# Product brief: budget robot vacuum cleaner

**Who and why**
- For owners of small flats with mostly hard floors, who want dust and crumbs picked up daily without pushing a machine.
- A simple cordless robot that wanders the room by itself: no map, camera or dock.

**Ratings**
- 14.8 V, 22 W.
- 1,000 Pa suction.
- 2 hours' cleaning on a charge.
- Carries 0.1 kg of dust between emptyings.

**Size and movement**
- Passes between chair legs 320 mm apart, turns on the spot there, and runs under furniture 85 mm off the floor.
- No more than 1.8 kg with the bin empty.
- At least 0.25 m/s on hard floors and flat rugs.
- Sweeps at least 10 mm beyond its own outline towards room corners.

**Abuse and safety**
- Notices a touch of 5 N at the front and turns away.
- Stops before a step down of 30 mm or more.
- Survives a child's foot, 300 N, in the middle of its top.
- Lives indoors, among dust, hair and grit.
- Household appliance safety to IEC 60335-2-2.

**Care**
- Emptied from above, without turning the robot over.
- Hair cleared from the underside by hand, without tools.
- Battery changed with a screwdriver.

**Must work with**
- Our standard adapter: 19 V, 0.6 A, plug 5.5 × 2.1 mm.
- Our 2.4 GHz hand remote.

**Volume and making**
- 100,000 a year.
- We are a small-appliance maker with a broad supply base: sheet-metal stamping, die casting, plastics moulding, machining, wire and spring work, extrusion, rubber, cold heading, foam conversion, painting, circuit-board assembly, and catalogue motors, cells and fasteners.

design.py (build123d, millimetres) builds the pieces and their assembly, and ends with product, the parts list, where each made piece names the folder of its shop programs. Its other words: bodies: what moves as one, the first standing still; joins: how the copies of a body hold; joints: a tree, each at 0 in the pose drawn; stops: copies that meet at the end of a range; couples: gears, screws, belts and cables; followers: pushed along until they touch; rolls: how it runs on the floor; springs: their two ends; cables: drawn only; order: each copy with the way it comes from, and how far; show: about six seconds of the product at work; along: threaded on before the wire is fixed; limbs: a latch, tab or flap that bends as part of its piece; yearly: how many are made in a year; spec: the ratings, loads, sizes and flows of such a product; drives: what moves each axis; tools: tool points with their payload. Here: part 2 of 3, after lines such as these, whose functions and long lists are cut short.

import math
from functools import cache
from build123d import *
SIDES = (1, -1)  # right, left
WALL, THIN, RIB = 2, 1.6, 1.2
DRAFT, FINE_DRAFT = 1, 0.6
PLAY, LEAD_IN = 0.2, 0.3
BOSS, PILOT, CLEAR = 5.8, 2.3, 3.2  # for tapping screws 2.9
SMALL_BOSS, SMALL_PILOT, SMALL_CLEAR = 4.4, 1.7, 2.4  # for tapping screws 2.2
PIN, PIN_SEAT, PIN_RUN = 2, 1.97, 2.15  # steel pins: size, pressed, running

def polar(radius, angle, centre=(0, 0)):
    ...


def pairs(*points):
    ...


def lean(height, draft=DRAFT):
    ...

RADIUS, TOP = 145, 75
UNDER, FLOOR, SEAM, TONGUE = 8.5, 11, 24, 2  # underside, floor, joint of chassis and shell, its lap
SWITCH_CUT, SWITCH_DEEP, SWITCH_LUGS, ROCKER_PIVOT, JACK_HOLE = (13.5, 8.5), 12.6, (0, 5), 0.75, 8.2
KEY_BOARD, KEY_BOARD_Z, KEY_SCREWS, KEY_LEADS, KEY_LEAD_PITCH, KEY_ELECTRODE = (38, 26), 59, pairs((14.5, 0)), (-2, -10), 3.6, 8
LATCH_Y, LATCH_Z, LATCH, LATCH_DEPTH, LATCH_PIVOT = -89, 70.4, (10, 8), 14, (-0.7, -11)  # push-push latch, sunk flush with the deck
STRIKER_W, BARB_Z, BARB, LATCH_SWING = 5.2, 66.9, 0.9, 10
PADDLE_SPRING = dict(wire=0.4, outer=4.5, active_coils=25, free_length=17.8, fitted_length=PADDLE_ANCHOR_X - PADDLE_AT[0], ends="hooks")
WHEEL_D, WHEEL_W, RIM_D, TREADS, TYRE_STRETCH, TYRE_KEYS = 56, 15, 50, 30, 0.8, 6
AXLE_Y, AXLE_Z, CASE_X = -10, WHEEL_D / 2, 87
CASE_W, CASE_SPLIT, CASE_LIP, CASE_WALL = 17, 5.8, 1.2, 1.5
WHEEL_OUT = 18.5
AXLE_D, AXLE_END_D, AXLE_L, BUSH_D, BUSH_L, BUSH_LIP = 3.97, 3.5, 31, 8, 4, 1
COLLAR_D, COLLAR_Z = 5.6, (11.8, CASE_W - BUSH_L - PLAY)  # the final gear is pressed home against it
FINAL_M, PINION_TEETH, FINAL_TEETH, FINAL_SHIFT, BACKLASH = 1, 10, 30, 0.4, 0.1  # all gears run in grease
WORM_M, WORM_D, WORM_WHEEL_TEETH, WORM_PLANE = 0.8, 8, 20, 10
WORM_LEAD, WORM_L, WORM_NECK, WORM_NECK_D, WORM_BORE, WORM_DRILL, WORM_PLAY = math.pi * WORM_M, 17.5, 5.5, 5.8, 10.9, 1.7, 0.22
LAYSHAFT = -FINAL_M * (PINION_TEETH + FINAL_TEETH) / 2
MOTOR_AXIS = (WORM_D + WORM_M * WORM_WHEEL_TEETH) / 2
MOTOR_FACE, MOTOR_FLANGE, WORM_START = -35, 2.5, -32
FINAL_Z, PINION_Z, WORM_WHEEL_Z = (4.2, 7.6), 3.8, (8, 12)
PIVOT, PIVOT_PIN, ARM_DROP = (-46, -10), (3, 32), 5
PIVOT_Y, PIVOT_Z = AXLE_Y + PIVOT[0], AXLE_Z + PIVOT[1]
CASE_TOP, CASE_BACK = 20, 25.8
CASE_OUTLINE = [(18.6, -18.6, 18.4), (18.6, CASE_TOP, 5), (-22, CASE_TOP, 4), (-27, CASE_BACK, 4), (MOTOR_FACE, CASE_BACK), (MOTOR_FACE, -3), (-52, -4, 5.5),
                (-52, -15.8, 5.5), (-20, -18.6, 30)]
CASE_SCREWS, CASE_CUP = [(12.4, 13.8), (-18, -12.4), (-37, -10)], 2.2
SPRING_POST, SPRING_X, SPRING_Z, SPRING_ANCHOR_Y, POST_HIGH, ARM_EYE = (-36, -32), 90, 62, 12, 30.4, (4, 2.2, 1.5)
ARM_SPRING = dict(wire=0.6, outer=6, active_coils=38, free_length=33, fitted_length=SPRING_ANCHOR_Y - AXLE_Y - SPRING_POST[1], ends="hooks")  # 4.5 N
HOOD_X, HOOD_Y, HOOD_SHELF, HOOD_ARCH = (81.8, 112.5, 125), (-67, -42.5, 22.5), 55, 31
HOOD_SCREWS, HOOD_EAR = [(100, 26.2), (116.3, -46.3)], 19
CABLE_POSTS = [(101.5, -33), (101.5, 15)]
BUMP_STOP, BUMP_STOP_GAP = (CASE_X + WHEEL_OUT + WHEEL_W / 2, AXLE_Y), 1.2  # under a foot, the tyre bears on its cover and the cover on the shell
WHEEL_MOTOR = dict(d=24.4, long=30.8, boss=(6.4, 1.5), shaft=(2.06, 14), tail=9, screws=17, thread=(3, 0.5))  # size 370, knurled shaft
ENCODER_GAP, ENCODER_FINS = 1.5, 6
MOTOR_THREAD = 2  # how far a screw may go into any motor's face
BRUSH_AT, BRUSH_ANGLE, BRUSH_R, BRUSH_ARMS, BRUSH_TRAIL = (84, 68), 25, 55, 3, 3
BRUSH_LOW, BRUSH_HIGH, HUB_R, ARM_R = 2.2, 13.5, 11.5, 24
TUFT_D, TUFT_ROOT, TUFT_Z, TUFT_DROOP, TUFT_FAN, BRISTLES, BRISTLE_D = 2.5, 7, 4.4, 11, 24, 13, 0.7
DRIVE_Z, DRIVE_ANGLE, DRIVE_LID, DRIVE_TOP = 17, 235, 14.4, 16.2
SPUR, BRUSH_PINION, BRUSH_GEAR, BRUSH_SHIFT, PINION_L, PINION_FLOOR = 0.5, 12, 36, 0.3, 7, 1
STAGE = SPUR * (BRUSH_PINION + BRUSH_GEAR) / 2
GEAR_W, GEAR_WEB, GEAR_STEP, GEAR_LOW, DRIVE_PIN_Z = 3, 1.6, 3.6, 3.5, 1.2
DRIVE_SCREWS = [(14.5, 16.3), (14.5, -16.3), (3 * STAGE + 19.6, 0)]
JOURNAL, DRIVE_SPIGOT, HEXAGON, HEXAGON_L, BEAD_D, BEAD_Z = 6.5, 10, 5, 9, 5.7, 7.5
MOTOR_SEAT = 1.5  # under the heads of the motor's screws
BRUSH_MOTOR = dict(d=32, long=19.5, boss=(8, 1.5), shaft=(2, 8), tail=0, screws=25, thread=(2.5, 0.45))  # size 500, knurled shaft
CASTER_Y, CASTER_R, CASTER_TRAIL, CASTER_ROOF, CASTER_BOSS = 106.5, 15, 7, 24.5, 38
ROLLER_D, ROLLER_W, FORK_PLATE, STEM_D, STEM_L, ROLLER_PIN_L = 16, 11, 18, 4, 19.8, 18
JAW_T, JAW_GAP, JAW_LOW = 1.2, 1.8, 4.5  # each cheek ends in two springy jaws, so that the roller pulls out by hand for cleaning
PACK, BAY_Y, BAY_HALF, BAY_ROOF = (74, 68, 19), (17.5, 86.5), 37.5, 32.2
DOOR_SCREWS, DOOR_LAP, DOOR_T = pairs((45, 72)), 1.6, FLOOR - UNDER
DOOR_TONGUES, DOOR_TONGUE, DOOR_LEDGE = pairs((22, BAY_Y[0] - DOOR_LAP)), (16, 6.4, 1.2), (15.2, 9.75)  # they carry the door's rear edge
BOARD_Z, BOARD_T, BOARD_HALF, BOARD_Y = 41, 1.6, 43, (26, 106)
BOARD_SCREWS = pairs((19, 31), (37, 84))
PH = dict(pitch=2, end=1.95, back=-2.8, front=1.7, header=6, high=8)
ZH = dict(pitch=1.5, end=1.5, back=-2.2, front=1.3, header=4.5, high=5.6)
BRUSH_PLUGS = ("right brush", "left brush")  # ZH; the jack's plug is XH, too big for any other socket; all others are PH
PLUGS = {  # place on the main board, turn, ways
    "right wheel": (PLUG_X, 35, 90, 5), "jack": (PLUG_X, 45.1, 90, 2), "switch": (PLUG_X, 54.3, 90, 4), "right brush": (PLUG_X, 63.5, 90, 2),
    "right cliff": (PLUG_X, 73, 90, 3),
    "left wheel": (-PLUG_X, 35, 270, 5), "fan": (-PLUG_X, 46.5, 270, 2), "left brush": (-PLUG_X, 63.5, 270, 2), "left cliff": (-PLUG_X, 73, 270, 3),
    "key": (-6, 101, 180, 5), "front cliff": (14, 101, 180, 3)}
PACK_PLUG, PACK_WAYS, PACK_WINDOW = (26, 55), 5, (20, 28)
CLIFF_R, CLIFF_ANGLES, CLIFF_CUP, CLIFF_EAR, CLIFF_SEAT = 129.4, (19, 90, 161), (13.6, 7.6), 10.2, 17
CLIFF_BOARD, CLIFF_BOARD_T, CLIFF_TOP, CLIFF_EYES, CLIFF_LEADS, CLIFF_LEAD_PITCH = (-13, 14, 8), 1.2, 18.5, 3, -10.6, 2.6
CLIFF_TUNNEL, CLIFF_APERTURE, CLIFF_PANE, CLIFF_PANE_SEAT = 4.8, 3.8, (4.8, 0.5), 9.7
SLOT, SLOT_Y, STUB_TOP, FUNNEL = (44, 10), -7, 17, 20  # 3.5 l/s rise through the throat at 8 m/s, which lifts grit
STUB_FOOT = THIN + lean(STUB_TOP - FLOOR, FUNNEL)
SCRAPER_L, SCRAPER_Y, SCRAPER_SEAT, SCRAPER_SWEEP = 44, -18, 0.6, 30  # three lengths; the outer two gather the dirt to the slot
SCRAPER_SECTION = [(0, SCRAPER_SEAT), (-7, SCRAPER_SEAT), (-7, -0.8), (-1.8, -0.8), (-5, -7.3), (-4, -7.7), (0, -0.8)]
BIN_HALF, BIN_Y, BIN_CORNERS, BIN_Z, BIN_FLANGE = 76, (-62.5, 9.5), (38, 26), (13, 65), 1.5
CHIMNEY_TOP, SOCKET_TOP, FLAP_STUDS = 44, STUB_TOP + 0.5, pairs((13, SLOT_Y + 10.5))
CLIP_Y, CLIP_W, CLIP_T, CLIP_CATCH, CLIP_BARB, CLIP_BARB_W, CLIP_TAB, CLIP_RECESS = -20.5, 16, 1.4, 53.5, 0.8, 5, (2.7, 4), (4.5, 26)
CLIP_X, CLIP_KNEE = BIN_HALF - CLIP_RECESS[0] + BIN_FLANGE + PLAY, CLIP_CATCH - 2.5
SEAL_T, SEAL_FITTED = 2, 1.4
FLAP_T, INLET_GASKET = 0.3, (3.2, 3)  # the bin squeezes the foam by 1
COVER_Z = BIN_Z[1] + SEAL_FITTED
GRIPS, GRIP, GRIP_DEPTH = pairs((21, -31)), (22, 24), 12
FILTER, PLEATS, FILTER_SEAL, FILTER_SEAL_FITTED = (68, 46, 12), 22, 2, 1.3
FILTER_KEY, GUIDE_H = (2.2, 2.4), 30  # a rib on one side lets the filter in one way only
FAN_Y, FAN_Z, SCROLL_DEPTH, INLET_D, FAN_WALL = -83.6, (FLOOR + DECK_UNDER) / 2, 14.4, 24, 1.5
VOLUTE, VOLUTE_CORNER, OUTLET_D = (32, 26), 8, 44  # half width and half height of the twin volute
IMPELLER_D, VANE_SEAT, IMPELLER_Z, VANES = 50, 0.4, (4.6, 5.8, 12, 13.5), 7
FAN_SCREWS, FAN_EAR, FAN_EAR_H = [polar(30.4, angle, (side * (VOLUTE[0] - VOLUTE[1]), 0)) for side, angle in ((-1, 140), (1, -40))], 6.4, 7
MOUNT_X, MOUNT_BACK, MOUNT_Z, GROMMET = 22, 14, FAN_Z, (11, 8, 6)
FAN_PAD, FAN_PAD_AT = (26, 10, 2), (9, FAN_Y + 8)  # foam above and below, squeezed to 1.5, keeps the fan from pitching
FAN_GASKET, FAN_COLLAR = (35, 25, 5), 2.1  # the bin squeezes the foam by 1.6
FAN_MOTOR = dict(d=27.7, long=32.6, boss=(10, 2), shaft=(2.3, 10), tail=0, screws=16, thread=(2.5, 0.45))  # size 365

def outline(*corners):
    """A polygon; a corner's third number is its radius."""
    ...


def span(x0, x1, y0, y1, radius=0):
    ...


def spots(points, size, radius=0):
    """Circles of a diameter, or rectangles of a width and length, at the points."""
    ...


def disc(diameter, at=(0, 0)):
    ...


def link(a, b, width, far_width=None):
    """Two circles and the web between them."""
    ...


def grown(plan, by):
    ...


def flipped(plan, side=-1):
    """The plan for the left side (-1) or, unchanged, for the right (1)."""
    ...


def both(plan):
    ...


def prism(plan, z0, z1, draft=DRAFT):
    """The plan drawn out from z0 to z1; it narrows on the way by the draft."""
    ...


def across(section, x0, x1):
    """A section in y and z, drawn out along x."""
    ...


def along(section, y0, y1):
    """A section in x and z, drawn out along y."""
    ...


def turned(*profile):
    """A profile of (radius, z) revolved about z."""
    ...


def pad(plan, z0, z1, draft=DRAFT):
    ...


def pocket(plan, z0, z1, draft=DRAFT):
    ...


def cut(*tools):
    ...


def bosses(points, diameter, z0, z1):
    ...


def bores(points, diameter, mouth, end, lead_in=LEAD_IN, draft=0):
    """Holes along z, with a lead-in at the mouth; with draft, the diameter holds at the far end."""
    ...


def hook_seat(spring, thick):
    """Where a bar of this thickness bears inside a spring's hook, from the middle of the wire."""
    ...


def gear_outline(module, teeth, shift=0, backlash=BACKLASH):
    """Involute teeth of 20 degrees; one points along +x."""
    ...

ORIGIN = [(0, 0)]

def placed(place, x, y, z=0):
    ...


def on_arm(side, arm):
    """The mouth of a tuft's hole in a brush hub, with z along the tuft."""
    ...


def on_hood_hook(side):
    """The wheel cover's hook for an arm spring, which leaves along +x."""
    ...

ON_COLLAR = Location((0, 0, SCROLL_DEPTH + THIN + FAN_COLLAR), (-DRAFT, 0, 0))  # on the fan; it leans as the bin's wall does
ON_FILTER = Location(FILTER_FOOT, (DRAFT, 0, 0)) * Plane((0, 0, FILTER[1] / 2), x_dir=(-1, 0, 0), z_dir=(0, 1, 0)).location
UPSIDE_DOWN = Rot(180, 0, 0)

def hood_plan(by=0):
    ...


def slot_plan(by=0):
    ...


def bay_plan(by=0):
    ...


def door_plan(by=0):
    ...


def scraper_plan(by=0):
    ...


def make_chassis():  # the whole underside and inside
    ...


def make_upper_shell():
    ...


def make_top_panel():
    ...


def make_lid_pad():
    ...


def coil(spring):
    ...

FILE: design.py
def make_paddle_spring():
    return coil(PADDLE_SPRING)


@cache
def make_battery_door():
    with BuildPart() as door:
        pad(door_plan(), 0, DOOR_T, 0)
        pad(bay_plan(-PLAY) - bay_plan(-PLAY - RIB) - span(-BAY_HALF + 1.41, BAY_HALF - 1.41, 0, 200) & span(-50, 50, BAY_Y[0] + 5, BAY_Y[1] - 5), DOOR_T,
            DOOR_T + 2, 0)
        pad(spots(DOOR_TONGUES, DOOR_TONGUE[:2], 1.5), DOOR_T, DOOR_T - DOOR_TONGUE[2], 0)
        sink = turned((0, 0), (2.85, 0), (CLEAR / 2, 1.55), (CLEAR / 2, DOOR_T), (0, DOOR_T))
        cut(*[Pos(*at) * sink for at in DOOR_SCREWS])
    return door.part


def make_battery_pad():
    with BuildPart() as foam:
        pad(spots(ORIGIN, (30, 48), 3), 0, 3, 0)
    return foam.part


@cache
def make_cliff_holder():  # black, with a tunnel each for lamp and receiver, so that light passes between them only by way of the floor
    high, ear, eyes = CLIFF_TOP - UNDER - PLAY, CLIFF_TOP - CLIFF_SEAT, pairs((CLIFF_EYES, 0))
    with BuildPart() as holder:
        pad(spots(ORIGIN, CLIFF_CUP, 1.5), 0, -high)
        pad(span(-CLIFF_CUP[0] / 2 - 0.5, CLIFF_EAR + 3, -CLIFF_CUP[1] / 2, CLIFF_CUP[1] / 2, 1.5), 0, -ear, 0)
        pocket(spots(eyes, (CLIFF_TUNNEL, CLIFF_TUNNEL)), 0, CLIFF_PANE_SEAT + RIB - CLIFF_TOP, FINE_DRAFT)
        pocket(spots(eyes, CLIFF_APERTURE), 0, CLIFF_PANE_SEAT - CLIFF_TOP, 0)
        pocket(spots(eyes, CLIFF_PANE[0] + 0.15), -high, CLIFF_PANE_SEAT - CLIFF_TOP, 3)
        bores([(CLIFF_EAR, 0)], SMALL_CLEAR, 0, -ear)
    return holder.part


@cache
def make_cliff_window():  # one pane for each tunnel
    with BuildPart() as pane:
        pad(disc(CLIFF_PANE[0]), 0, CLIFF_PANE[1], 0)
    return pane.part


@cache
def make_scraper():  # mitred at both ends
    with BuildPart() as scraper:
        add(across(outline(*SCRAPER_SECTION), -SCRAPER_L, SCRAPER_L))
        add(prism(scraper_plan(), -UNDER, UNDER, 0), mode=Mode.INTERSECT)
    return scraper.part


# Caster

def roller_notch():
    """The roller trails through the fork's skirt."""
    return span(-ROLLER_W / 2 - 0.9, ROLLER_W / 2 + 0.9, -CASTER_R - 1, -CASTER_TRAIL)


@cache
def make_caster_fork():
    axle, cheek = (-CASTER_TRAIL, ROLLER_D / 2), ROLLER_W / 2 + 0.4
    with BuildPart() as fork:
        bosses(ORIGIN, 2 * CASTER_R, UNDER + 0.5, FORK_PLATE + THIN)
        fillet(fork.edges().group_by(Axis.Z)[-1], 1.5)
        pocket(disc(2 * CASTER_R - 2.6), UNDER + 0.5, FORK_PLATE)
        pocket(roller_notch(), UNDER, ROLLER_D - 1)
        skirt = prism(disc(2 * CASTER_R - 1), 0, CASTER_ROOF, 0)
        rim, root = UNDER + 0.5, PIN / 2 + JAW_T
        tip = root - lean(rim - JAW_LOW)
        side = outline((-CASTER_R, FORK_PLATE + 0.5), (-CASTER_R, rim), (axle[0] - root, rim, 0.4), (axle[0] - tip, JAW_LOW), (axle[0] + tip, JAW_LOW),
                       (axle[0] + root, rim, 0.4), (0.5, rim), (8, FORK_PLATE + 0.5))
        add(across(side, -10, 10) & prism(both(span(cheek - 0.1, cheek + 2.2, -20, 20)), FORK_PLATE + 0.5, 4, FINE_DRAFT) & skirt)
        back, front = axle[0] - JAW_GAP / 2, axle[0] + JAW_GAP / 2
        throat = outline((back, axle[1]), (back, axle[1] - 1.2), (axle[0] - 1.4, 4), (axle[0] + 1.4, 4), (front, axle[1] - 1.2), (front, axle[1]))
        cut(across(disc(PIN, axle) + throat, -9, 9))  # the roller's pin snaps in
        stops = both(span(ROLLER_PIN_L / 2 + 0.1, ROLLER_PIN_L / 2 + 1.5, -CASTER_R, axle[0] + 2))
        add(prism(stops, FORK_PLATE, axle[1] - 1.2, FINE_DRAFT) & skirt)  # stop it endwise
        add(turned((0, FORK_PLATE), (3.75, FORK_PLATE), (3.65, CASTER_ROOF - 1), (2.7, CASTER_ROOF), (0, CASTER_ROOF)))  # a narrow thrust face, greased
        bores(ORIGIN, STEM_D - 0.08, CASTER_ROOF, FORK_PLATE)
    return fork.part


@cache
def make_caster_roller():
    r, half = ROLLER_D / 2, ROLLER_W / 2
    with BuildPart() as roller:
        add(turned((0, -half), (r - 1, -half, 1), (r, 0, 12), (r - 1, half, 1), (0, half)))
        for side in SIDES:
            pocket(disc(ROLLER_D - 4.8) - disc(5), side * half, side * 0.9)
        bores(ORIGIN, PIN + PLAY, half, -half)
    return roller.part


STEM_PROFILE = [(0, 0), (STEM_D / 2 - 0.4, 0), (STEM_D / 2, 0.4), (STEM_D / 2, STEM_L), (3.5, STEM_L), (3.5, STEM_L + 1.1), (3.2, STEM_L + 1.4),
                (0, STEM_L + 1.4)]


def make_caster_stem():  # the knurl in the fork stands 0.1 proud of the drawn size
    return turned(*STEM_PROFILE)


# Wheel modules. The gear case is the swing arm.

def handed(points, side):
    return [(side * x, y) for x, y in points]


def case_plan(side, by=0):
    plan = outline(*CASE_OUTLINE)
    return flipped(grown(plan, by) if by else plan, side)


def case_room(side, by):
    """The inside of case and cover; the lobe round the pivot stays solid."""
    return case_plan(side, by) - flipped(span(PIVOT[0] - 10, PIVOT[0] + 3.3, -30, 30), side)


def motor_holes(side, behind):
    """The holes for the motor's boss and screws, from the flange's front to a place behind it."""
    screws = [(MOTOR_AXIS + k * WHEEL_MOTOR["screws"] / 2, WORM_PLANE) for k in SIDES]
    return across(spots(screws, 3.3) + disc(WHEEL_MOTOR["boss"][0] + 0.1, (MOTOR_AXIS, WORM_PLANE)), side * behind, side * (MOTOR_FACE + MOTOR_FLANGE + 0.3))


def bush_seat():
    """The bush goes in from inside, and is then shut in between a lip and the final gear."""
    r = BUSH_D / 2 - 0.03
    return turned((0, -BUSH_LIP), (r - 1, -BUSH_LIP), (r - 1, 0), (r, 0), (r, BUSH_L - 1.2), (r + LEAD_IN, BUSH_L), (0, BUSH_L))


HORN_Z, ARM_SEAT = SPRING_X - CASE_X + ARM_EYE[1] / 2, hook_seat(ARM_SPRING, ARM_EYE[1])


def horn_plan(side):
    """The thin head of the arm's post, with the eye for its spring."""
    (back, front), level, (wide, _, hole) = SPRING_POST, SPRING_Z - AXLE_Z, ARM_EYE
    tip = front + ARM_SEAT + THIN
    horn = outline((back + 0.1, POST_HIGH - 0.3), (front, POST_HIGH - 0.3), (front, level - wide / 2), (tip, level - wide / 2, 0.8),
                   (tip, level + wide / 2, 0.8), (front, level + wide / 2), (front, level + 3), (back + 0.1, level + 3, 2))
    return flipped(horn - disc(hole, (front + ARM_SEAT - hole / 2, level)), side)


@cache
def gear_case(side):
    screws, layshaft, pivot = (handed(points, side) for points in (CASE_SCREWS, [(LAYSHAFT, 0)], [PIVOT]))
    rim = CASE_SPLIT + CASE_LIP
    with BuildPart() as case:
        pad(case_plan(side), rim, 0, FINE_DRAFT)
        pocket(case_plan(side, -1), rim, CASE_SPLIT, 0)  # the lip that overlaps the cover
        pocket(case_room(side, -2.4), CASE_SPLIT, CASE_WALL, FINE_DRAFT)
        pad(flipped(span(*SPRING_POST, CASE_BACK - 1, POST_HIGH), side), rim, 0, FINE_DRAFT)
        pad(horn_plan(side), HORN_Z, HORN_Z - ARM_EYE[1], FINE_DRAFT)
        flange = outline((MOTOR_FACE - 1, -2), (MOTOR_FACE + MOTOR_FLANGE + 0.1, -2), (MOTOR_FACE + MOTOR_FLANGE + 0.1, CASE_BACK - 0.1),
                         (MOTOR_FACE - 1, CASE_BACK - 0.1))
        add(prism(flipped(flange, side), CASE_WALL, CASE_W, FINE_DRAFT) & prism(flipped(span(MOTOR_FACE + 0.05, 0, -9, 30), side), 0, CASE_W, 0))
        bosses(ORIGIN, BUSH_D + 3.4, CASE_WALL, BUSH_L)
        bosses(layshaft, 5, CASE_WALL, PINION_Z - PLAY)
        bosses(screws[:2], 8.8, CASE_WALL, CASE_CUP + CASE_WALL)
        bosses(screws[2:], 7.2, CASE_WALL, CASE_CUP + CASE_WALL)
        bosses(ORIGIN, BUSH_D + 3.4, 0, -BUSH_LIP)
        cut(bush_seat())
        bores(layshaft, PIN_SEAT, PINION_Z - PLAY, 1)
        bores(pivot, PIVOT_PIN[0] - 0.05, 0, CASE_SPLIT)
        pocket(spots(screws, 4.7), 0, CASE_CUP, 0)
        pocket(spots(screws, SMALL_CLEAR), CASE_CUP, CASE_CUP + CASE_WALL, 0)
        cut(motor_holes(side, MOTOR_FACE - 1))
    return case.part


@cache
def gear_cover(side):
    screws, layshaft, pivot = (handed(points, side) for points in (CASE_SCREWS, [(LAYSHAFT, 0)], [PIVOT]))
    roof = CASE_W - CASE_WALL
    with BuildPart() as cover:
        pad(case_plan(side, -1.1), CASE_SPLIT, CASE_W, FINE_DRAFT)
        pocket(case_room(side, -2.3), CASE_SPLIT, roof, FINE_DRAFT)
        pocket(flipped(span(MOTOR_FACE - 5, MOTOR_FACE + MOTOR_FLANGE + 0.15, -2.2, 30), side), CASE_SPLIT, CASE_W, -FINE_DRAFT)  # open to the motor's flange
        bosses(ORIGIN, BUSH_D + 3.4, roof, CASE_W - BUSH_L)
        bosses(layshaft, 5, roof, WORM_WHEEL_Z[1] + PLAY)
        bosses(screws, SMALL_BOSS + PLAY, roof, CASE_SPLIT)
        bosses(screws, SMALL_BOSS, CASE_SPLIT, CASE_CUP + CASE_WALL)
        bosses(ORIGIN, BUSH_D + 3.4, CASE_W, CASE_W + BUSH_LIP)
        cut(Pos(0, 0, CASE_W) * UPSIDE_DOWN * bush_seat())
        bores(layshaft, PIN + 0.05, WORM_WHEEL_Z[1] + PLAY, roof)
        bores(pivot, PIVOT_PIN[0] + 0.05, CASE_SPLIT, CASE_W, draft=FINE_DRAFT)
        bores(screws, SMALL_PILOT - 0.1, CASE_CUP + CASE_WALL, roof - 2, draft=FINE_DRAFT)
    return cover.part


def make_right_gear_case():
    return gear_case(1)


def make_left_gear_case():
    return gear_case(-1)


def make_right_gear_cover():
    return gear_cover(1)


def make_left_gear_cover():
    return gear_cover(-1)


WORM_TIP, WORM_ROOT = WORM_D / 2 + WORM_M, WORM_D / 2 - 1.25 * WORM_M
WORM_GAP = WORM_LEAD / 2 + WORM_PLAY - 2.5 * WORM_M * math.tan(math.radians(20))  # width of the groove's floor


@cache
def make_worm():
    depth, neck = WORM_TIP + 0.3 - WORM_ROOT, WORM_NECK_D / 2
    mouth = WORM_GAP / 2 + depth * math.tan(math.radians(20))
    with BuildPart() as groove:
        with BuildLine() as turn:
            Helix(WORM_LEAD, WORM_LEAD, WORM_D / 2)
        with BuildSketch(Plane.XZ):
            Polygon((WORM_ROOT, -WORM_GAP / 2), (WORM_ROOT + depth, -mouth), (WORM_ROOT + depth, mouth), (WORM_ROOT, WORM_GAP / 2), align=None)
        sweep(path=turn.line, is_frenet=True)
    with BuildPart() as worm:
        add(turned((0, 0), (neck - LEAD_IN, 0), (neck, LEAD_IN), (neck, WORM_NECK), (WORM_TIP, WORM_NECK), (WORM_TIP, WORM_L), (0, WORM_L)).rotate(Axis.Z, 100))
        for k in range(-3, 3):
            cut(Pos(0, 0, LAYSHAFT - WORM_START + k * WORM_LEAD) * groove.part)
        bores(ORIGIN, PIN, 0, WORM_BORE)  # the shaft stops on the step at its end
        cut(turned((0, 0), (WORM_DRILL / 2, 0), (WORM_DRILL / 2, WORM_BORE + 0.8), (0, WORM_BORE + 1.3)))
    return worm.part


@cache
def make_worm_wheel():
    with BuildPart() as wheel:
        pad(gear_outline(WORM_M, WORM_WHEEL_TEETH), *WORM_WHEEL_Z, 0)
        pad(gear_outline(FINAL_M, PINION_TEETH, FINAL_SHIFT), PINION_Z, WORM_WHEEL_Z[0], 0)
        pocket(disc(11) - disc(5), WORM_WHEEL_Z[1], WORM_WHEEL_Z[0] + 1.6)
        bores(ORIGIN, PIN_RUN, PINION_Z, WORM_WHEEL_Z[1])
    return wheel.part


@cache
def make_final_gear():
    with BuildPart() as gear:
        pad(gear_outline(FINAL_M, FINAL_TEETH, -FINAL_SHIFT), *FINAL_Z, 0)
        pocket(disc(23) - disc(7.6), FINAL_Z[1], FINAL_Z[0] + 1.8)
        bosses(ORIGIN, 7.6, FINAL_Z[1], COLLAR_Z[0])
        bores(ORIGIN, AXLE_D - 0.08, COLLAR_Z[0], FINAL_Z[0])
    return gear.part


AXLE_PROFILE = [(0, 0), (AXLE_D / 2 - LEAD_IN, 0), (AXLE_D / 2, LEAD_IN), (AXLE_D / 2, COLLAR_Z[0]), (COLLAR_D / 2, COLLAR_Z[0]), (COLLAR_D / 2, COLLAR_Z[1]),
                (AXLE_D / 2, COLLAR_Z[1]), (AXLE_D / 2, WHEEL_OUT - 0.5), (AXLE_END_D / 2, WHEEL_OUT), (AXLE_END_D / 2, AXLE_L - LEAD_IN),
                (AXLE_END_D / 2 - LEAD_IN, AXLE_L), (0, AXLE_L)]


def make_axle():  # the knurls under gear and hub stand 0.1 proud of the drawn size
    return turned(*AXLE_PROFILE)


def tyre_keys(wide):
    with BuildSketch() as keys:
        with PolarLocations(RIM_D / 2 - 0.4, TYRE_KEYS, start_angle=180 / TYRE_KEYS):
            Rectangle(2.4, wide)
    return keys.sketch

@cache
def make_wheel_hub():
    web = WHEEL_W - 2.4
    with BuildPart() as hub:
        bosses(ORIGIN, RIM_D, 0, WHEEL_W)
        chamfer(hub.edges().group_by(Axis.Z)[-1], 0.5)
        pad(disc(RIM_D + 2.4), 0, -1, 0)  # the tyre stops here
        pad(tyre_keys(2), 0, WHEEL_W - 3, FINE_DRAFT)
        pocket(disc(RIM_D - 2 * THIN), -1, web - THIN, FINE_DRAFT)
        pocket(disc(RIM_D - 2 * THIN - 0.4), WHEEL_W, web, 0)
        with BuildSketch(mode=Mode.PRIVATE) as spokes:
            for angle in (0, 60, 120):
                Rectangle(RIM_D - THIN, RIB + 0.1, rotation=angle)
        pad(spokes.sketch, web - THIN, 0, FINE_DRAFT)  # the shield is welded to their ends
        bosses(ORIGIN, 7.6, web - THIN, 0)
        bosses(ORIGIN, 7.6, web, WHEEL_W)
        bores(ORIGIN, AXLE_END_D + 0.05, 0, 5.5, draft=FINE_DRAFT)
        bores(ORIGIN, AXLE_END_D - 0.05, 5.5, AXLE_L - WHEEL_OUT, 0.04)  # the axle's end stops on the floor
    return hub.part


def make_hub_shield():
    """Closes the hub's open back against hair, and runs round the lip of the gear cover's bush."""
    with BuildPart() as shield:
        pad(disc(RIM_D - 2 * THIN - PLAY) - disc(BUSH_D + 3.4 + 4 * PLAY), 0, -1, 0)
    return shield.part


@cache
def make_tyre():
    with BuildSketch() as tread:
        Circle(WHEEL_D / 2)
        with PolarLocations(WHEEL_D / 2, TREADS, start_angle=90 + 180 / TREADS):
            Rectangle(2.2, 2, mode=Mode.SUBTRACT)
        Circle(RIM_D / 2 - TYRE_STRETCH, mode=Mode.SUBTRACT)  # the bore is drawn as moulded and the tread as stretched on the hub
        add(tyre_keys(2), mode=Mode.SUBTRACT)
    with BuildPart() as tyre:
        extrude(tread.sketch, WHEEL_W)
        r = WHEEL_D / 2 + 0.1
        add(turned((0, 0), (r, 0), (r, WHEEL_W - 1), (r - 0.9, WHEEL_W), (0, WHEEL_W)), mode=Mode.INTERSECT)
    return tyre.part


@cache
def make_encoder_cap():
    with BuildPart() as cap:
        pad(disc(15.4), 0, -RIB, 0)
        with BuildSketch(mode=Mode.PRIVATE) as fins:
            Circle(7.6)
            Circle(6.5, mode=Mode.SUBTRACT)
            with PolarLocations(7, ENCODER_FINS):
                Rectangle(3, 3.6, mode=Mode.SUBTRACT)
        pad(fins.sketch, 0, 3, 0)
        bosses(ORIGIN, 4.6, 0, 3.6)
        bosses(ORIGIN, 4.6, -RIB, -THIN - RIB)
        bores(ORIGIN, PIN, 3.6, -THIN)  # the shaft stops on the floor
    return cap.part


def hood_room(side):
    with BuildPart() as room:
        add(across(disc(2 * HOOD_ARCH, (AXLE_Y, AXLE_Z)), side * (CASE_X + CASE_W), side * RADIUS))
        pad(flipped(span(60, 140, -80, 40), side), FLOOR, HOOD_SHELF, 0)
        add(prism(flipped(hood_plan(-THIN), side), FLOOR, TOP, FINE_DRAFT), mode=Mode.INTERSECT)
        pad(flipped(span(HOOD_X[0] + THIN, HOOD_X[1] - THIN, HOOD_Y[0] - 5, HOOD_Y[0] + 5), side), FLOOR,
            HOOD_SHELF, FINE_DRAFT)  # open at the rear for the motor
    return room.part


def post_slot(side):
    """Its front end stops the arm's post at full drop."""
    post = AXLE_Y + SPRING_POST[1] - PIVOT_Y
    stop = PIVOT_Y + post / math.cos(math.radians(ARM_DROP)) + lean(HOOD_SHELF + THIN - PIVOT_Z, ARM_DROP)
    return flipped(span(CASE_X - 0.6, CASE_X + CASE_SPLIT + CASE_LIP + 0.6, AXLE_Y + SPRING_POST[0] - 1, stop), side)


def hook_window():
    """The core rises through this to form the underside of the spring's hook."""
    return span(0, ARM_SEAT + THIN + 0.4, -ARM_EYE[1] / 2 - 0.4, ARM_EYE[1] / 2 + 0.4)


def hood_hook(foot):
    """An upright finger, over which the spring's loop lies 2 deep."""
    (wide, thick, _), rest, tip = ARM_EYE, SPRING_Z - ARM_SPRING["wire"] / 2, ARM_SEAT + THIN
    hook = outline((-5, foot), (0, foot), (0, SPRING_Z - wide / 2), (tip, SPRING_Z - wide / 2), (tip - 0.1, SPRING_Z + wide / 2, 0.4),
                   (ARM_SEAT, SPRING_Z + wide / 2, 0.4), (ARM_SEAT, rest), (-4, rest))
    return along(hook, -thick, thick) & prism(spots(ORIGIN, (20, thick + 2 * lean(SPRING_Z - foot, FINE_DRAFT))), foot, TOP, FINE_DRAFT)


@cache
def wheel_cover(side):
    ears, shelf = handed(HOOD_SCREWS, side), HOOD_SHELF + THIN
    with BuildPart() as cover:
        add(across(disc(2 * (HOOD_ARCH + THIN), (AXLE_Y, AXLE_Z)), 0, side * RADIUS) & prism(flipped(span(CASE_X + CASE_W - THIN, 140, -80, 40), side),
                HOOD_SHELF, TOP))
        pad(flipped(span(60, 140, -80, 40), side), FLOOR, shelf, 0)
        add(prism(flipped(hood_plan(), side), FLOOR, TOP, FINE_DRAFT), mode=Mode.INTERSECT)
        bosses(ears, BOSS + 3.4, FLOOR, HOOD_EAR + WALL)
        cut(hood_room(side))
        pocket(spots(ears, BOSS + PLAY), FLOOR, HOOD_EAR, FINE_DRAFT)
        bores(ears, CLEAR, HOOD_EAR + WALL, HOOD_EAR)
        notch = link((PIVOT_Y, FLOOR - 2), (PIVOT_Y, PIVOT_Z), PIVOT_PIN[0] + 1.2, PIVOT_PIN[0] + PLAY)
        cut(across(notch, side * (HOOD_X[0] - 1), side * (HOOD_X[1] + 1)))  # closes over the pivot pin
        pad(flipped(span(CASE_X + 1, CASE_X + CASE_W - 2, AXLE_Y - 0.8, AXLE_Y + 0.8), side), HOOD_SHELF, AXLE_Z + CASE_TOP, FINE_DRAFT)  # upper stop
        pad(spots(handed([BUMP_STOP], side), (WHEEL_W - 3, 3)), AXLE_Z + HOOD_ARCH + 0.2, WHEEL_D + BUMP_STOP_GAP)
        add(on_hood_hook(side) * hood_hook(shelf))
        bosses(handed(CABLE_POSTS, side), 2.6, shelf, shelf + 9)
        pocket(post_slot(side) + on_hood_hook(side) * hook_window(), HOOD_SHELF, shelf, 0)
    return cover.part


def make_right_wheel_cover():
    return wheel_cover(1)


def make_left_wheel_cover():
    return wheel_cover(-1)


def make_arm_spring():
    return coil(ARM_SPRING)


# Side brushes

def drive_plan(by=0):
    return link((0, 0), (3 * STAGE, 0), 2 * (11.8 + by), 2 * (17.3 + by))


def gear_level(stage):
    return GEAR_LOW + stage * GEAR_STEP


@cache
def make_brush_case():
    with BuildPart() as case:
        pad(drive_plan(), DRIVE_LID, 0, FINE_DRAFT)
        pad(spots(DRIVE_SCREWS, 7.4), DRIVE_LID, 0, FINE_DRAFT)
        pocket(drive_plan(-CASE_WALL), DRIVE_LID, CASE_WALL, FINE_DRAFT)
        bosses(ORIGIN, DRIVE_SPIGOT, CASE_WALL, GEAR_LOW - 0.1)
        pad(disc(DRIVE_SPIGOT), 0, -WALL, 0)  # centres the drive in the chassis
        for stage in (1, 2):
            bosses([(stage * STAGE, 0)], 4.3, CASE_WALL, gear_level(stage - 1) - 0.3)
            bores([(stage * STAGE, 0)], PIN + 0.05, gear_level(stage - 1) - 0.3, DRIVE_PIN_Z - 0.1)
        bores(ORIGIN, JOURNAL + PLAY, GEAR_LOW - 0.1, -WALL, draft=FINE_DRAFT)
        pocket(spots(DRIVE_SCREWS, CLEAR + 0.3), DRIVE_LID, 0, FINE_DRAFT)
    return case.part


@cache
def make_brush_case_lid():
    motor = 3 * STAGE
    with BuildPart() as lid:
        pad(drive_plan() + spots(DRIVE_SCREWS, 7.4), DRIVE_LID, DRIVE_TOP, 0)
        pad((drive_plan(-CASE_WALL - 0.15) - drive_plan(-CASE_WALL - 1.25)) - span(motor - 5, motor + 5, -20, 20), DRIVE_LID, DRIVE_LID - 0.6, 0)
        for stage in range(3):
            foot = gear_level(stage) + GEAR_WEB + PLAY
            bosses([(stage * STAGE, 0)], 4.6, DRIVE_LID, foot)
            bores([(stage * STAGE, 0)], PIN_SEAT, foot, DRIVE_PIN_Z + 14)
        bores([(motor, 0)], BRUSH_MOTOR["boss"][0] + 0.1, DRIVE_TOP, DRIVE_LID)
        screws = [(motor, k * BRUSH_MOTOR["screws"] / 2) for k in SIDES]
        pocket(spots(screws, 2.8) + spots(DRIVE_SCREWS, CLEAR), DRIVE_LID, DRIVE_TOP, 0)
        pocket(spots(screws, 5.6), DRIVE_LID, DRIVE_TOP - MOTOR_SEAT, 0)
    return lid.part


@cache
def make_brush_pinion():
    with BuildPart() as pinion:
        pad(gear_outline(SPUR, BRUSH_PINION, BRUSH_SHIFT), 0, PINION_L, 0)
        bores(ORIGIN, PIN_SEAT, PINION_L, PINION_FLOOR)  # the shaft stops on the floor
    return pinion.part


@cache
def make_brush_gear():
    with BuildPart() as gear:
        pad(gear_outline(SPUR, BRUSH_GEAR, -BRUSH_SHIFT), 0, GEAR_W, 0)
        pad(gear_outline(SPUR, BRUSH_PINION, BRUSH_SHIFT), 0, -GEAR_STEP - PLAY, 0)
        pocket(disc(14), GEAR_W, GEAR_WEB, 0)
        bores(ORIGIN, PIN_RUN, GEAR_WEB, -GEAR_STEP - PLAY)
    return gear.part


def hexagon(flats):
    with BuildSketch() as plan:
        RegularPolygon(flats / 2, 6, major_radius=False)
    return plan.sketch


def bead(z, by=0):
    """The ring on the shaft's hexagon that the hub clicks over: a ramp of 20 degrees on, one of 30 off."""
    r, core = BEAD_D / 2 + by, 2.2
    on, off = ((r - core) / math.tan(math.radians(angle)) for angle in (20, 30))
    return turned((0, z - 0.1 - on), (core, z - 0.1 - on), (r, z - 0.1), (r, z + 0.1), (core, z + 0.1 + off), (0, z + 0.1 + off))


@cache
def make_brush_shaft():
    shoulder = BRUSH_HIGH - DRIVE_Z - GEAR_LOW
    with BuildPart() as shaft:
        pad(gear_outline(SPUR, BRUSH_GEAR, -BRUSH_SHIFT), 0, GEAR_W, 0)
        pocket(disc(14), GEAR_W, GEAR_WEB, 0)
        bosses(ORIGIN, JOURNAL, 0, shoulder)
        pad(hexagon(HEXAGON), shoulder, shoulder - HEXAGON_L, FINE_DRAFT)
        chamfer(shaft.edges().group_by(Axis.Z)[0], LEAD_IN)
        add(bead(BEAD_Z - DRIVE_Z - GEAR_LOW))
        bores(ORIGIN, PIN_RUN, GEAR_WEB, DRIVE_PIN_Z - GEAR_LOW - 0.15)
        pocket(disc(2.4), shoulder - HEXAGON_L, -4, FINE_DRAFT)
    return shaft.part


def make_felt_washer():
    with BuildPart() as washer:
        pad(disc(14) - disc(JOURNAL + 0.1), 0, 1, 0)
    return washer.part


def brush_hub_blank(side):
    with BuildPart() as hub:
        add(turned((0, BRUSH_LOW), (HUB_R, BRUSH_LOW), (HUB_R - 0.4, 7.5, 2), (5, 10, 2), (4.6, BRUSH_HIGH), (0, BRUSH_HIGH)))
        arm = prism(span(0, ARM_R + 0.1, side * BRUSH_TRAIL - 2.6, side * BRUSH_TRAIL + 2.6, 1), BRUSH_LOW, UNDER - 0.7, 3)
        add([Rot(0, 0, 360 * k / BRUSH_ARMS) * arm for k in range(BRUSH_ARMS)])
        cut(turned((4.4, BRUSH_LOW), (HUB_R - 2, BRUSH_LOW), (HUB_R - 2.3, 6.2, 0.8), (4.7, 8, 0.8)))
        pocket(hexagon(HEXAGON + 0.1), BRUSH_HIGH, BRUSH_HIGH - HEXAGON_L - 0.3, FINE_DRAFT)  # slides on the shaft; the bead holds it
        cut(bead(BEAD_Z, 0.05))
        bores(ORIGIN, HEXAGON, BRUSH_HIGH, BRUSH_HIGH - 1, 0.6)
    return hub.part


@cache
def brush_hub(side):
    with BuildPart() as hub:
        add(brush_hub_blank(side))
        hole = turned((0, 1), (TUFT_D / 2, 1), (TUFT_D / 2, -TUFT_ROOT), (0, -TUFT_ROOT - 0.75))
        cut(*[on_arm(side, k) * hole for k in range(BRUSH_ARMS)])
    return hub.part


def make_right_brush_hub():
    return brush_hub(1)


def make_left_brush_hub():
    return brush_hub(-1)


@cache
def make_tuft():
    """Bent as it lies on the floor; free, its tips would stand 2 lower."""
    long, droop = BRUSH_R - ARM_R + 2, math.radians(TUFT_DROOP)
    with BuildPart() as tuft:
        pad(disc(TUFT_D + 0.04), 1.5, -TUFT_ROOT + 0.2, 0)
        for k in range(BRISTLES):
            spread, layer = k / (BRISTLES - 1) - 0.5, 0.35 * (-1) ** k
            sideways, ahead = polar(long - 1, 90 - TUFT_FAN * spread)
            lift = (TUFT_Z - BRISTLE_D - 0.05 - (ahead - 1) * math.sin(droop)) / math.cos(droop)
            with BuildLine() as strand:
                TangentArc((layer, 1.3 * spread, -1), (layer + lift, 1.3 * spread + sideways, ahead - 1), tangent=(0, sideways, ahead))
            with BuildSketch(Plane(strand.line @ 0, z_dir=strand.line % 0)):
                Circle(BRISTLE_D / 2)
            sweep(path=strand.line)
    return tuft.part


# Fan

def volute_plan(by=0):
    """Two volutes: each begins where the wall passes the impeller, above or below, and widens to a corner."""
    x, y, corner = VOLUTE[0] + by, VOLUTE[1] + by, VOLUTE_CORNER + by
    return outline((x, y, corner), (-x, y, y), (-x, -y, corner), (x, -y, y))


def outlet_plan():
    """The two corners are open to the rear, and blow along the motor at the grille."""
    corners = span(6, 50, 2.5, 50) + span(-50, -6, -50, -2.5)
    return (volute_plan(-0.2) & corners) - disc(OUTLET_D)


@cache
def make_fan_scroll():
    with BuildPart() as scroll:
        pad(volute_plan(FAN_WALL), SCROLL_DEPTH, 0, FINE_DRAFT)
        pad(spots(FAN_SCREWS, FAN_EAR), FAN_EAR_H, 0, FINE_DRAFT)
        pad(spots(pairs((MOUNT_X, 0)), (13.1, 2.3)), 0, -MOUNT_BACK - 6, FINE_DRAFT)  # forks for the grommets, level with the gasket's push
        pocket(volute_plan(), SCROLL_DEPTH, FAN_WALL, FINE_DRAFT)
        pocket(outlet_plan(), FAN_WALL, 0, 0)
        bores(FAN_SCREWS, SMALL_CLEAR, 0, FAN_EAR_H, draft=FINE_DRAFT)
        bores(ORIGIN, FAN_MOTOR["boss"][0] + 0.1, 0, FAN_WALL)
        pocket(spots(pairs((FAN_MOTOR["screws"] / 2, 0)), 2.8), 0, FAN_WALL, 0)
        mouth = outline((-3.8, 0), (-3.8, -2), (-4.6, -7), (4.6, -7), (3.8, -2), (3.8, 0))
        fork = disc(GROMMET[1], (MOUNT_X, -MOUNT_BACK)) + Pos(MOUNT_X, -MOUNT_BACK) * mouth
        cut(along(both(fork), -2, 2))
    return scroll.part


@cache
def make_fan_cover():
    face = SCROLL_DEPTH + THIN
    with BuildPart() as cover:
        pad(volute_plan(FAN_WALL) + spots(FAN_SCREWS, FAN_EAR), SCROLL_DEPTH, face, 0)
        pad(spots(FAN_SCREWS, SMALL_BOSS + PLAY), SCROLL_DEPTH, FAN_EAR_H, FINE_DRAFT)
        pad(volute_plan(-PLAY) - volute_plan(-PLAY - RIB) - span(-16, 16, -50, 50), SCROLL_DEPTH, SCROLL_DEPTH - 0.7, 0)  # centres it in the scroll
        bores(FAN_SCREWS, SMALL_PILOT, FAN_EAR_H, SCROLL_DEPTH)
        pad(disc(FAN_GASKET[0] + 0.2), face, face + FAN_COLLAR + 1)
        cut(ON_COLLAR * prism(disc(FAN_GASKET[0] + 2), 0, 3, 0))
        pocket(disc(FAN_GASKET[0] - 2 * THIN) - disc(INLET_D + 2 * THIN), SCROLL_DEPTH, SCROLL_DEPTH + FAN_COLLAR)
        pocket(disc(INLET_D), SCROLL_DEPTH, face + FAN_COLLAR + 1, -FINE_DRAFT)
        for x, long in ((2.5, 25), (7.5, 20.8)):  # four bars keep a child's finger from the impeller while the bin is out
            pad(spots(pairs((x, 0)), (RIB, long)), SCROLL_DEPTH, face + 1.5, FINE_DRAFT)
    return cover.part


def vane_plan():
    with BuildSketch() as vane:  # curved backward
        with BuildLine(mode=Mode.PRIVATE):
            camber = RadiusArc(polar(INLET_D / 2 + 1.6, 0), polar(IMPELLER_D / 2 - 0.7, -54), 20)
        with BuildLine():
            faces = [ThreePointArc(*(camber @ u + (camber @ u - camber.arc_center).normalized() * side * 0.65 for u in (0, 0.5, 1))) for side in SIDES]
            for end in (0, 1):
                Line(faces[0] @ end, faces[1] @ end)
        make_face()
    return vane.sketch


@cache
def make_impeller():
    back, foot, tip, _ = IMPELLER_Z
    with BuildPart() as impeller:
        pad(disc(IMPELLER_D), back, foot, 0)
        bosses(ORIGIN, 6.2, foot, FAN_MOTOR["shaft"][1] + RIB)
        bosses(ORIGIN, 6.2, back, 2.6)
        blade = prism(vane_plan(), foot, tip + VANE_SEAT)
        with PolarLocations(0, VANES):
            add(blade)
        bores(ORIGIN, FAN_MOTOR["shaft"][0] - 0.03, 2.6, FAN_MOTOR["shaft"][1])  # the shaft stops on the floor
    return impeller.part


def make_impeller_shroud():
    with BuildPart() as shroud:
        pad(disc(IMPELLER_D), *IMPELLER_Z[2:], 0)
        bores(ORIGIN, INLET_D, IMPELLER_Z[3], IMPELLER_Z[2])
        groove = prism(vane_plan(), IMPELLER_Z[2], IMPELLER_Z[2] + VANE_SEAT, 0)  # the vanes are welded into these
        with PolarLocations(0, VANES):
            cut(groove)
    return shroud.part


def make_fan_pad():
    with BuildPart() as foam:
        pad(spots(ORIGIN, FAN_PAD[:2], 2), 0, FAN_PAD[2], 0)
    return foam.part


def make_fan_gasket():
    with BuildPart() as gasket:
        pad(disc(FAN_GASKET[0]) - disc(FAN_GASKET[1]), 0, FAN_GASKET[2], 0)
    return gasket.part


# Bin and filter

def bin_plan(by=0):
    """Each side is recessed for a clip and a fingertip."""
    (y0, y1), (rear, front), x, (deep, wide) = BIN_Y, BIN_CORNERS, BIN_HALF + by, CLIP_RECESS
    plan = outline((-x, y0 - by, rear + by), (x, y0 - by, rear + by), (x, y1 + by, front + by), (-x, y1 + by, front + by))
    return plan - both(span(x - deep, x + 20, CLIP_Y - wide / 2 + by, CLIP_Y + wide / 2 - by, 4 - by))


def bin_outlet(y1):
    return along(disc(FAN_GASKET[1], (0, FAN_Z)), BIN_Y[0] + THIN + 1.2, y1)


@cache
def make_bin():
    low, high = BIN_Z
    with BuildPart() as room:
        pad(bin_plan(-THIN), high, low + THIN)
    with BuildPart() as tub:
        pad(bin_plan(), high, low)
        fillet(tub.edges().group_by(Axis.Z)[0], 2.5)  # leads the bin past the fan's gasket
        pad(bin_plan(BIN_FLANGE), high, high - 2.5, 0)
        pad(spots([(0, CLIP_Y)], (2 * (CLIP_X - PLAY), CLIP_BARB_W + 2)), high - 2.5, CLIP_CATCH, FINE_DRAFT)  # catches for the cover's clips
        cut(room.part)
        floor, socket = low + THIN, THIN + 0.3 + lean(STUB_TOP - low, FUNNEL)
        pad(slot_plan(socket + 1.1), floor, SOCKET_TOP + THIN, FUNNEL)
        pad(slot_plan(THIN + 0.3), floor, CHIMNEY_TOP, FINE_DRAFT)  # the chimney keeps the dirt in
        bosses(FLAP_STUDS, 3.6, floor, CHIMNEY_TOP + 1.5)
        pad(spots(FLAP_STUDS, (1.7, 9)), floor, CHIMNEY_TOP, FINE_DRAFT)  # the flap's seat
        pocket(slot_plan(socket), low, SOCKET_TOP, FUNNEL)  # a cone with a wide mouth finds the chassis' stub from 2.7 off
        pocket(slot_plan(socket + 0.9), low, low + 1.5, 45)
        pocket(slot_plan(0.3), SOCKET_TOP, CHIMNEY_TOP, FINE_DRAFT)
        x, rear = FILTER[0] / 2 + 0.1, BIN_Y[0] + 1.5
        y, key = (placed(ON_FILTER, 0, -FILTER[1] / 2, deep)[1] + 0.1 for deep in (FILTER[2], FILTER_KEY[1] + PLAY))
        lip, groove = [(x + THIN, y + THIN), (x - 3, y + THIN), (x - 3, y), (x, y)], x + FILTER_KEY[0] + PLAY
        plain = outline((x, rear), (x + THIN, rear), *lip)
        grooved = outline((groove, rear), (groove + THIN, rear), (groove + THIN, key + THIN), (x + THIN, key + THIN), *lip, (x, key), (groove, key))
        pad(flipped(plain) + grooved, floor, floor + GUIDE_H, FINE_DRAFT)  # the filter's guides
        cut(bin_outlet(BIN_Y[0] - 1))
    return tub.part


def clip_windows():
    return spots(pairs((CLIP_X - 0.5, CLIP_Y)), (1.6, CLIP_BARB_W + 1))


def at_clips(section, wide):
    """A section in x and z, drawn out to a width at both clips."""
    return along(both(section), CLIP_Y - wide, CLIP_Y + wide) & prism(spots([(0, CLIP_Y)], (200, wide)), COVER_Z, CLIP_KNEE - CLIP_TAB[1] - 1, FINE_DRAFT)


@cache
def make_bin_cover():
    top, edge, catch, (flare, tab) = COVER_Z + THIN, CLIP_X, CLIP_CATCH, CLIP_TAB
    with BuildPart() as cover:
        pad(bin_plan(BIN_FLANGE) + spots([(0, CLIP_Y)], (2 * (edge + CLIP_T), CLIP_W)), COVER_Z, top, 0)
        pad(bin_plan(-THIN - 0.3) - bin_plan(-THIN - 0.3 - RIB), COVER_Z, COVER_Z - 3, 0)
        pad(spots([(0, GRIPS[0][1]), (0, SLOT_Y)], (2 * (BIN_HALF - 10), RIB + 0.2)), COVER_Z, COVER_Z - 10, FINE_DRAFT)  # keep it flat on its seal
        pad(spots([(0, CLIP_Y), *pairs((50, CLIP_Y))], (RIB + 0.2, 200)) & bin_plan(-THIN - 0.6), COVER_Z, COVER_Z - 4.5, FINE_DRAFT)
        pad(spots(GRIPS, tuple(size + 2 * THIN for size in GRIP), 6 + THIN), COVER_Z, top - GRIP_DEPTH - THIN, 5)  # wells for thumb and finger
        pocket(spots(GRIPS, GRIP, 6), top, top - GRIP_DEPTH, 5)
        _, y, z = placed(ON_FILTER, 0, FILTER[1] / 2, FILTER[2])
        keeper = outline((y - 9, COVER_Z), (y - 8.8, z + 0.1), (y + 0.1, z + 0.1), (y + 0.2, z - 1), (y + 2.9, z - 7), (y + 4, z - 7), (y + 4.2, COVER_Z))
        add(across(keeper, -40, 40) & prism(spots(pairs((FILTER[0] / 2 - 0.8, y)), (1.5, 30)), COVER_Z, z - 8, FINE_DRAFT))  # draws the filter back and holds it down
        knee = edge + lean(COVER_Z - CLIP_KNEE, FINE_DRAFT)
        add(at_clips(outline((edge, COVER_Z), (knee, CLIP_KNEE), (edge + flare, CLIP_KNEE - tab), (edge + flare + CLIP_T, CLIP_KNEE - tab),
                             (edge + flare + CLIP_T, CLIP_KNEE - tab + 0.5), (knee + CLIP_T, CLIP_KNEE + 0.4), (edge + CLIP_T, COVER_Z)), CLIP_W))  # arm and finger tab
        add(at_clips(outline((knee, catch), (edge - CLIP_BARB, catch), (edge - CLIP_BARB, catch - 0.5), (knee, CLIP_KNEE)), CLIP_BARB_W))
        pocket(clip_windows(), top, catch, FINE_DRAFT)
    return cover.part


def make_bin_seal():
    with BuildPart() as seal:
        pad(bin_plan(BIN_FLANGE - 0.1) - bin_plan(-THIN - 0.1), 0, SEAL_T, 0)
    return seal.part


def make_inlet_gasket():
    with BuildPart() as gasket:
        pad(slot_plan(STUB_FOOT + PLAY + INLET_GASKET[0]) - slot_plan(STUB_FOOT + PLAY), 0, INLET_GASKET[1], 0)
    return gasket.part


def make_inlet_flap():
    with BuildPart() as flap:
        pad(span(-SLOT[0] / 2 - 1.5, SLOT[0] / 2 + 1.5, SLOT_Y - SLOT[1] / 2 - 1.5, FLAP_STUDS[0][1] + 4.6, 2) - spots(FLAP_STUDS, 3.1), 0, FLAP_T, 0)
    return flap.part


@cache
def make_filter_frame():
    wide, high, deep = FILTER
    with BuildPart() as frame:
        pad(spots(ORIGIN, (wide, high), 1.5), 0, deep, FINE_DRAFT)
        pad(span(-wide / 2 - FILTER_KEY[0], 1 - wide / 2, 2 - high / 2, high / 2 - 2), 0, FILTER_KEY[1], FINE_DRAFT)
        y, rise = GUIDE_H - high / 2, lean(GUIDE_H - 1, DRAFT + FINE_DRAFT)
        wedge = outline((y - 12, deep), (y + 2, deep), (y, deep + rise), (y - 1, deep + rise))
        add([across(wedge, side * (wide / 2 - 2.6), side * (wide / 2 - 0.5)) for side in SIDES])  # bear on the guides, and press the seal home
        pocket(spots(ORIGIN, (wide - 2 * THIN, high - 2 * THIN)), 0, deep - RIB, FINE_DRAFT)
        with BuildSketch(mode=Mode.PRIVATE) as windows:
            with GridLocations((wide - 5) / 3, (high - 5) / 2, 3, 2):
                RectangleRounded((wide - 5) / 3 - 2, (high - 5) / 2 - 2, 1)
        pocket(windows.sketch, deep - RIB, deep, 0)
    return frame.part


def make_filter_seal():
    wide, high, _ = FILTER
    with BuildPart() as seal:
        pad(spots(ORIGIN, (wide - PLAY, high - PLAY), 1.5) - spots(ORIGIN, (wide - 6, high - 6), 1), 0, FILTER_SEAL, 0)
    return seal.part


FILTER_INSIDE = (FILTER[0] - 2 * THIN - 0.3, FILTER[1] - 2 * THIN - 0.3)


def make_filter_pleats():
    step, paper = FILTER_INSIDE[0] / (2 * PLEATS), 1.2
    folds = [(k * step - FILTER_INSIDE[0] / 2, 2.4 + 6.8 * (k % 2)) for k in range(2 * PLEATS + 1)]
    with BuildPart() as pleats:
        add(along(outline(*folds, *[(x, z + paper) for x, z in reversed(folds)]), -FILTER_INSIDE[1] / 2, FILTER_INSIDE[1] / 2))
    return pleats.part


def make_filter_mesh():
    with BuildPart() as mesh:
        pad(spots(ORIGIN, FILTER_INSIDE), FILTER[2] - RIB, FILTER[2] - RIB - 0.3, 0)
    return mesh.part


# Circuit boards, bare

def make_main_board():
    with BuildPart() as board:
        pad(span(-BOARD_HALF, BOARD_HALF, *BOARD_Y, 2) - spots(BOARD_SCREWS, CLEAR), 0, BOARD_T, 0)
    return board.part


def make_key_board():
    with BuildPart() as board:
        pad(spots(ORIGIN, KEY_BOARD, 2) - spots(KEY_SCREWS, SMALL_CLEAR), 0, BOARD_T, 0)
    return board.part


def make_cliff_board():
    with BuildPart() as board:
        pad(span(CLIFF_BOARD[0], CLIFF_BOARD[1], -CLIFF_BOARD[2] / 2, CLIFF_BOARD[2] / 2, 2) - disc(SMALL_CLEAR, (CLIFF_EAR, 0)), 0, CLIFF_BOARD_T, 0)
    return board.part


# Bought parts

def motor_case(motor):
    r, long, (boss, boss_h), shaft = motor["d"] / 2, motor["long"], motor["boss"], motor["shaft"][0]
    with BuildPart() as can:
        add(turned((0, boss_h), (boss / 2, boss_h), (boss / 2, 0), (r, 0, 0.8), (r, 2.5 - long), (r - 0.5, 2.5 - long), (r - 0.5, -long), (3, -long),
                   (3, -long - 1.2), (0, -long - 1.2)))
        pocket(disc(shaft + 0.04), boss_h, -long - 2, 0)  # open at the rear, where the shaft is backed up for pressing
        pocket(spots(pairs((motor["screws"] / 2, 0)), motor["thread"][0]), 0, -MOTOR_THREAD - 0.5, 0)
        pad(spots([(0, k * (r - 3.5)) for k in SIDES], (2, 0.5)), -long, -long - (ENCODER_GAP if motor["tail"] else 3), 0)  # terminals
    return can.part


def motor_shaft(motor):
    (d, long), end = motor["shaft"], -motor["long"] - (motor["tail"] or 1)
    with BuildPart() as shaft:
        pad(disc(d), end, long, 0)
        chamfer(shaft.edges().filter_by(GeomType.CIRCLE), LEAD_IN)
    return shaft.part


def make_encoder():
    """A small board on the motor's terminals, with an infrared fork over the cap's fins."""
    with BuildPart() as encoder:
        pad(disc(22) - disc(5.4), 0, -RIB, 0)
        pad(spots([(-4.6, 0), (-9.4, 0)], (2.4, 4)), -RIB, -RIB - 3.6, 0)
    return encoder.part


def make_battery():
    wide, long, high = PACK
    with BuildPart() as pack:
        add(along(spots([(0, high / 2)], (wide, high), high / 2 - 0.5), -long / 2, long / 2))
        fillet(pack.edges().group_by(Axis.Y)[0] + pack.edges().group_by(Axis.Y)[-1], 1)
    return pack.part


def connector(ways, series=PH):
    """A keyed plug in its upright header (JST PH, ZH or XH)."""
    pin, back, front, header = series["pitch"] * (ways - 1) / 2, series["back"], series["front"], series["header"]
    end, grip = pin + series["end"], header + 0.8
    with BuildPart() as plug:
        pad(span(-end, end, back, front), 0, header, 0)
        pad(span(0.05 - end, end - 0.05, back + 0.5, front - 0.4), grip, series["high"], 0)
        pad(span(0.55 - end, end - 0.55, back + 0.6, front - 0.5), header, grip, 0)
        pocket(span(0.4 - pin, pin - 0.4, front - 0.5, front + 0.1), 2, header, 0)
    return plug.part


def make_light_barrier():
    with BuildPart() as fork:
        pad(spots(ORIGIN, (6, 13.2)), 0, 10.5, 0)
        pocket(spots(ORIGIN, (7, 5)), 2.5, 10.5, 0)
    return fork.part


def make_key_electrode():
    with BuildPart() as spring:
        pad(disc(KEY_ELECTRODE) - disc(KEY_ELECTRODE - 0.8), 0, TOP - 1.5 - KEY_BOARD_Z - BOARD_T, 0)
    return spring.part


def make_latch_housing():
    wide, long = LATCH
    with BuildPart() as housing:
        pad(spots(ORIGIN, LATCH), 0, -LATCH_DEPTH, 0)
        pad(spots(ORIGIN, (wide + 2.4, long + 1.6), 0.8), 0, 0.6, 0)
        barb = outline((wide / 2 - 0.1, -WALL - 0.05), (wide / 2 + 0.6, -WALL - 0.05), (wide / 2 - 0.1, -7))
        add(along(both(barb), -2, 2))
        pocket(spots(ORIGIN, (wide - 4, long - 1.4)), 0.6, 1 - LATCH_DEPTH, 0)
        cut(across(disc(1.5, LATCH_PIVOT), -4, 4))
    return housing.part


def make_latch_hook():
    y, catch = LATCH_PIVOT[0], BARB_Z - LATCH_Z
    with BuildPart() as hook:
        add(across(outline((y - 0.7, LATCH_PIVOT[1] - 1), (y + 0.8, LATCH_PIVOT[1] - 1), (y + 0.8, catch), (1.25, catch), (1.25, catch + 0.4),
                           (y + 0.4, catch + 1.8), (y - 0.7, catch + 1.8)), -2.8, 2.8))
        add(across(disc(1.4, LATCH_PIVOT), -3.9, 3.9))
    return hook.part


def make_switch_housing():
    with BuildPart() as housing:
        pad(spots(ORIGIN, (15, 10.5), 1), 0, 1.5, 0)
        pad(spots(ORIGIN, tuple(size - 0.3 for size in SWITCH_CUT)), 0, -10.5, 0)
        add(along(both(outline((6.55, -1.9), (7.3, -2.4), (6.55, -6.8))), -1.9, 1.9))
        pocket(spots(ORIGIN, (11.2, 6.8)), 1.5, -4, 0)
        cut(along(disc(1.3, (0, ROCKER_PIVOT)), -3.85, 3.85))
        lug = outline((-2, -10.5), (-2, -SWITCH_DEEP), (3.9, -SWITCH_DEEP), (3.9, 0.5 - SWITCH_DEEP), (-1.5, 0.5 - SWITCH_DEEP), (-1.5, -10.5))
        add([across(lug, x - 1.2, x + 1.2) for x in SWITCH_LUGS])  # turned up, 4 clear of the wheel cover
    return housing.part


def make_switch_rocker():
    with BuildPart() as rocker:
        add(along(disc(10.9, (0, ROCKER_PIVOT)) & outline((-5.5, 1.8), (0, 1.8), (5.5, 4), (5.5, -0.4), (-5.5, -2.2)), -3.25, 3.25))
        add(along(disc(1.2, (0, ROCKER_PIVOT)), -3.8, 3.8))
    return rocker.part


def make_jack():
    with BuildPart() as jack:
        add(turned((0, -13), (3.25, -13), (3.25, -8), (4, -8), (4, 0), (5, 0), (5, 2), (2.85, 2), (2.85, -7), (1, -7), (1, 0.5), (0, 0.5)))
    return jack.part


def make_jack_nut():
    with BuildPart() as nut:
        pad(hexagon(13) - disc(8), 0, 4, 0)
    return nut.part


def make_grommet():
    outer, groove, high = (size / 2 for size in GROMMET)
    return turned((2.9, -high), (outer, -high, 0.6), (outer, -1), (groove, -1), (groove, 1), (outer, 1), (outer, high, 0.6), (2.9, high))


def make_bush():
    with BuildPart() as bush:
        pad(disc(BUSH_D) - disc(4.02), 0, BUSH_L, 0)
        chamfer(bush.edges().filter_by(GeomType.CIRCLE), 0.2)
    return bush.part


def dowel(d, long):
    with BuildPart() as pin:
        pad(disc(d), 0, long, 0)
        chamfer(pin.edges().filter_by(GeomType.CIRCLE), d / 10)
    return pin.part


@cache
def screw(d, long, kind="tapping"):
    """A cross-recessed screw: tapping, machine, flanged (tapping, with a washer head) or countersunk (tapping)."""
    r, (head, high) = d / 2, {2.2: (2.1, 1.8), 2.5: (2.5, 2.1), 2.9: (2.75, 2.4), 3: (2.8, 2.4)}[d]
    tip = [(r, 0.3 - long), (r - 0.3, -long)] if kind == "machine" else [(r, 0.8 * d - long), (0.1 * d, -long)]
    heads = {"countersunk": [(head, 0), (r, -1.6)], "flanged": [(head - 0.9, high), (head, high / 2, 1), (head, 0.7), (4.3, 0.7), (4.3, 0), (r, 0)]}
    top = heads.get(kind, [(0.65 * head, high), (head, high / 2, 0.8), (head, 0), (r, 0)])
    with BuildPart() as part:
        add(turned((0, top[0][1]), *top, *tip, (0, -long)))
        pocket(spots(ORIGIN, (d, d / 5)) + spots(ORIGIN, (d / 5, d)), top[0][1], top[0][1] - 1.1, 0)
    return part.part


def on_plug(name):
    x, y, turn, _ = PLUGS[name]
    return Location((x, y, BOARD_Z + BOARD_T), (0, 0, turn))


def plugs_of(ways):
    return [name for name, plug in PLUGS.items() if plug[3] == ways and name not in (*BRUSH_PLUGS, "jack")]


MOTOR_BACK = MOTOR_FACE - WHEEL_MOTOR["long"]

CAP_AT = MOTOR_BACK - WHEEL_MOTOR["tail"] + THIN
ON_PACK_PLUG = Location((*PACK_PLUG, BOARD_Z), (0, 0, 90)) * UPSIDE_DOWN
ON_HOLDER = Location((0, LATCH_Y, LATCH_Z))

if __name__ == "__main__":
    wheel_motor, wheel_shaft = motor_case(WHEEL_MOTOR), motor_shaft(WHEEL_MOTOR)
    brush_motor, brush_rotor = motor_case(BRUSH_MOTOR), motor_shaft(BRUSH_MOTOR)
    gear_pin, bush, axle, encoder, grommet = dowel(PIN, 14), make_bush(), make_axle(), make_encoder(), make_grommet()
    plug_2, plug_3, plug_5, barrier, cliff_board = connector(2), connector(3), connector(5), make_light_barrier(), make_cliff_board()
    lid_pad, fan_pad, brush_plug = make_lid_pad(), make_fan_pad(), connector(2, ZH)
    assembly = Compound(children=[
        Location() * make_chassis(),  # Chassis-1
        Location() * make_upper_shell(),  # Upper shell-1
        Location() * make_top_panel(),  # Top panel-1
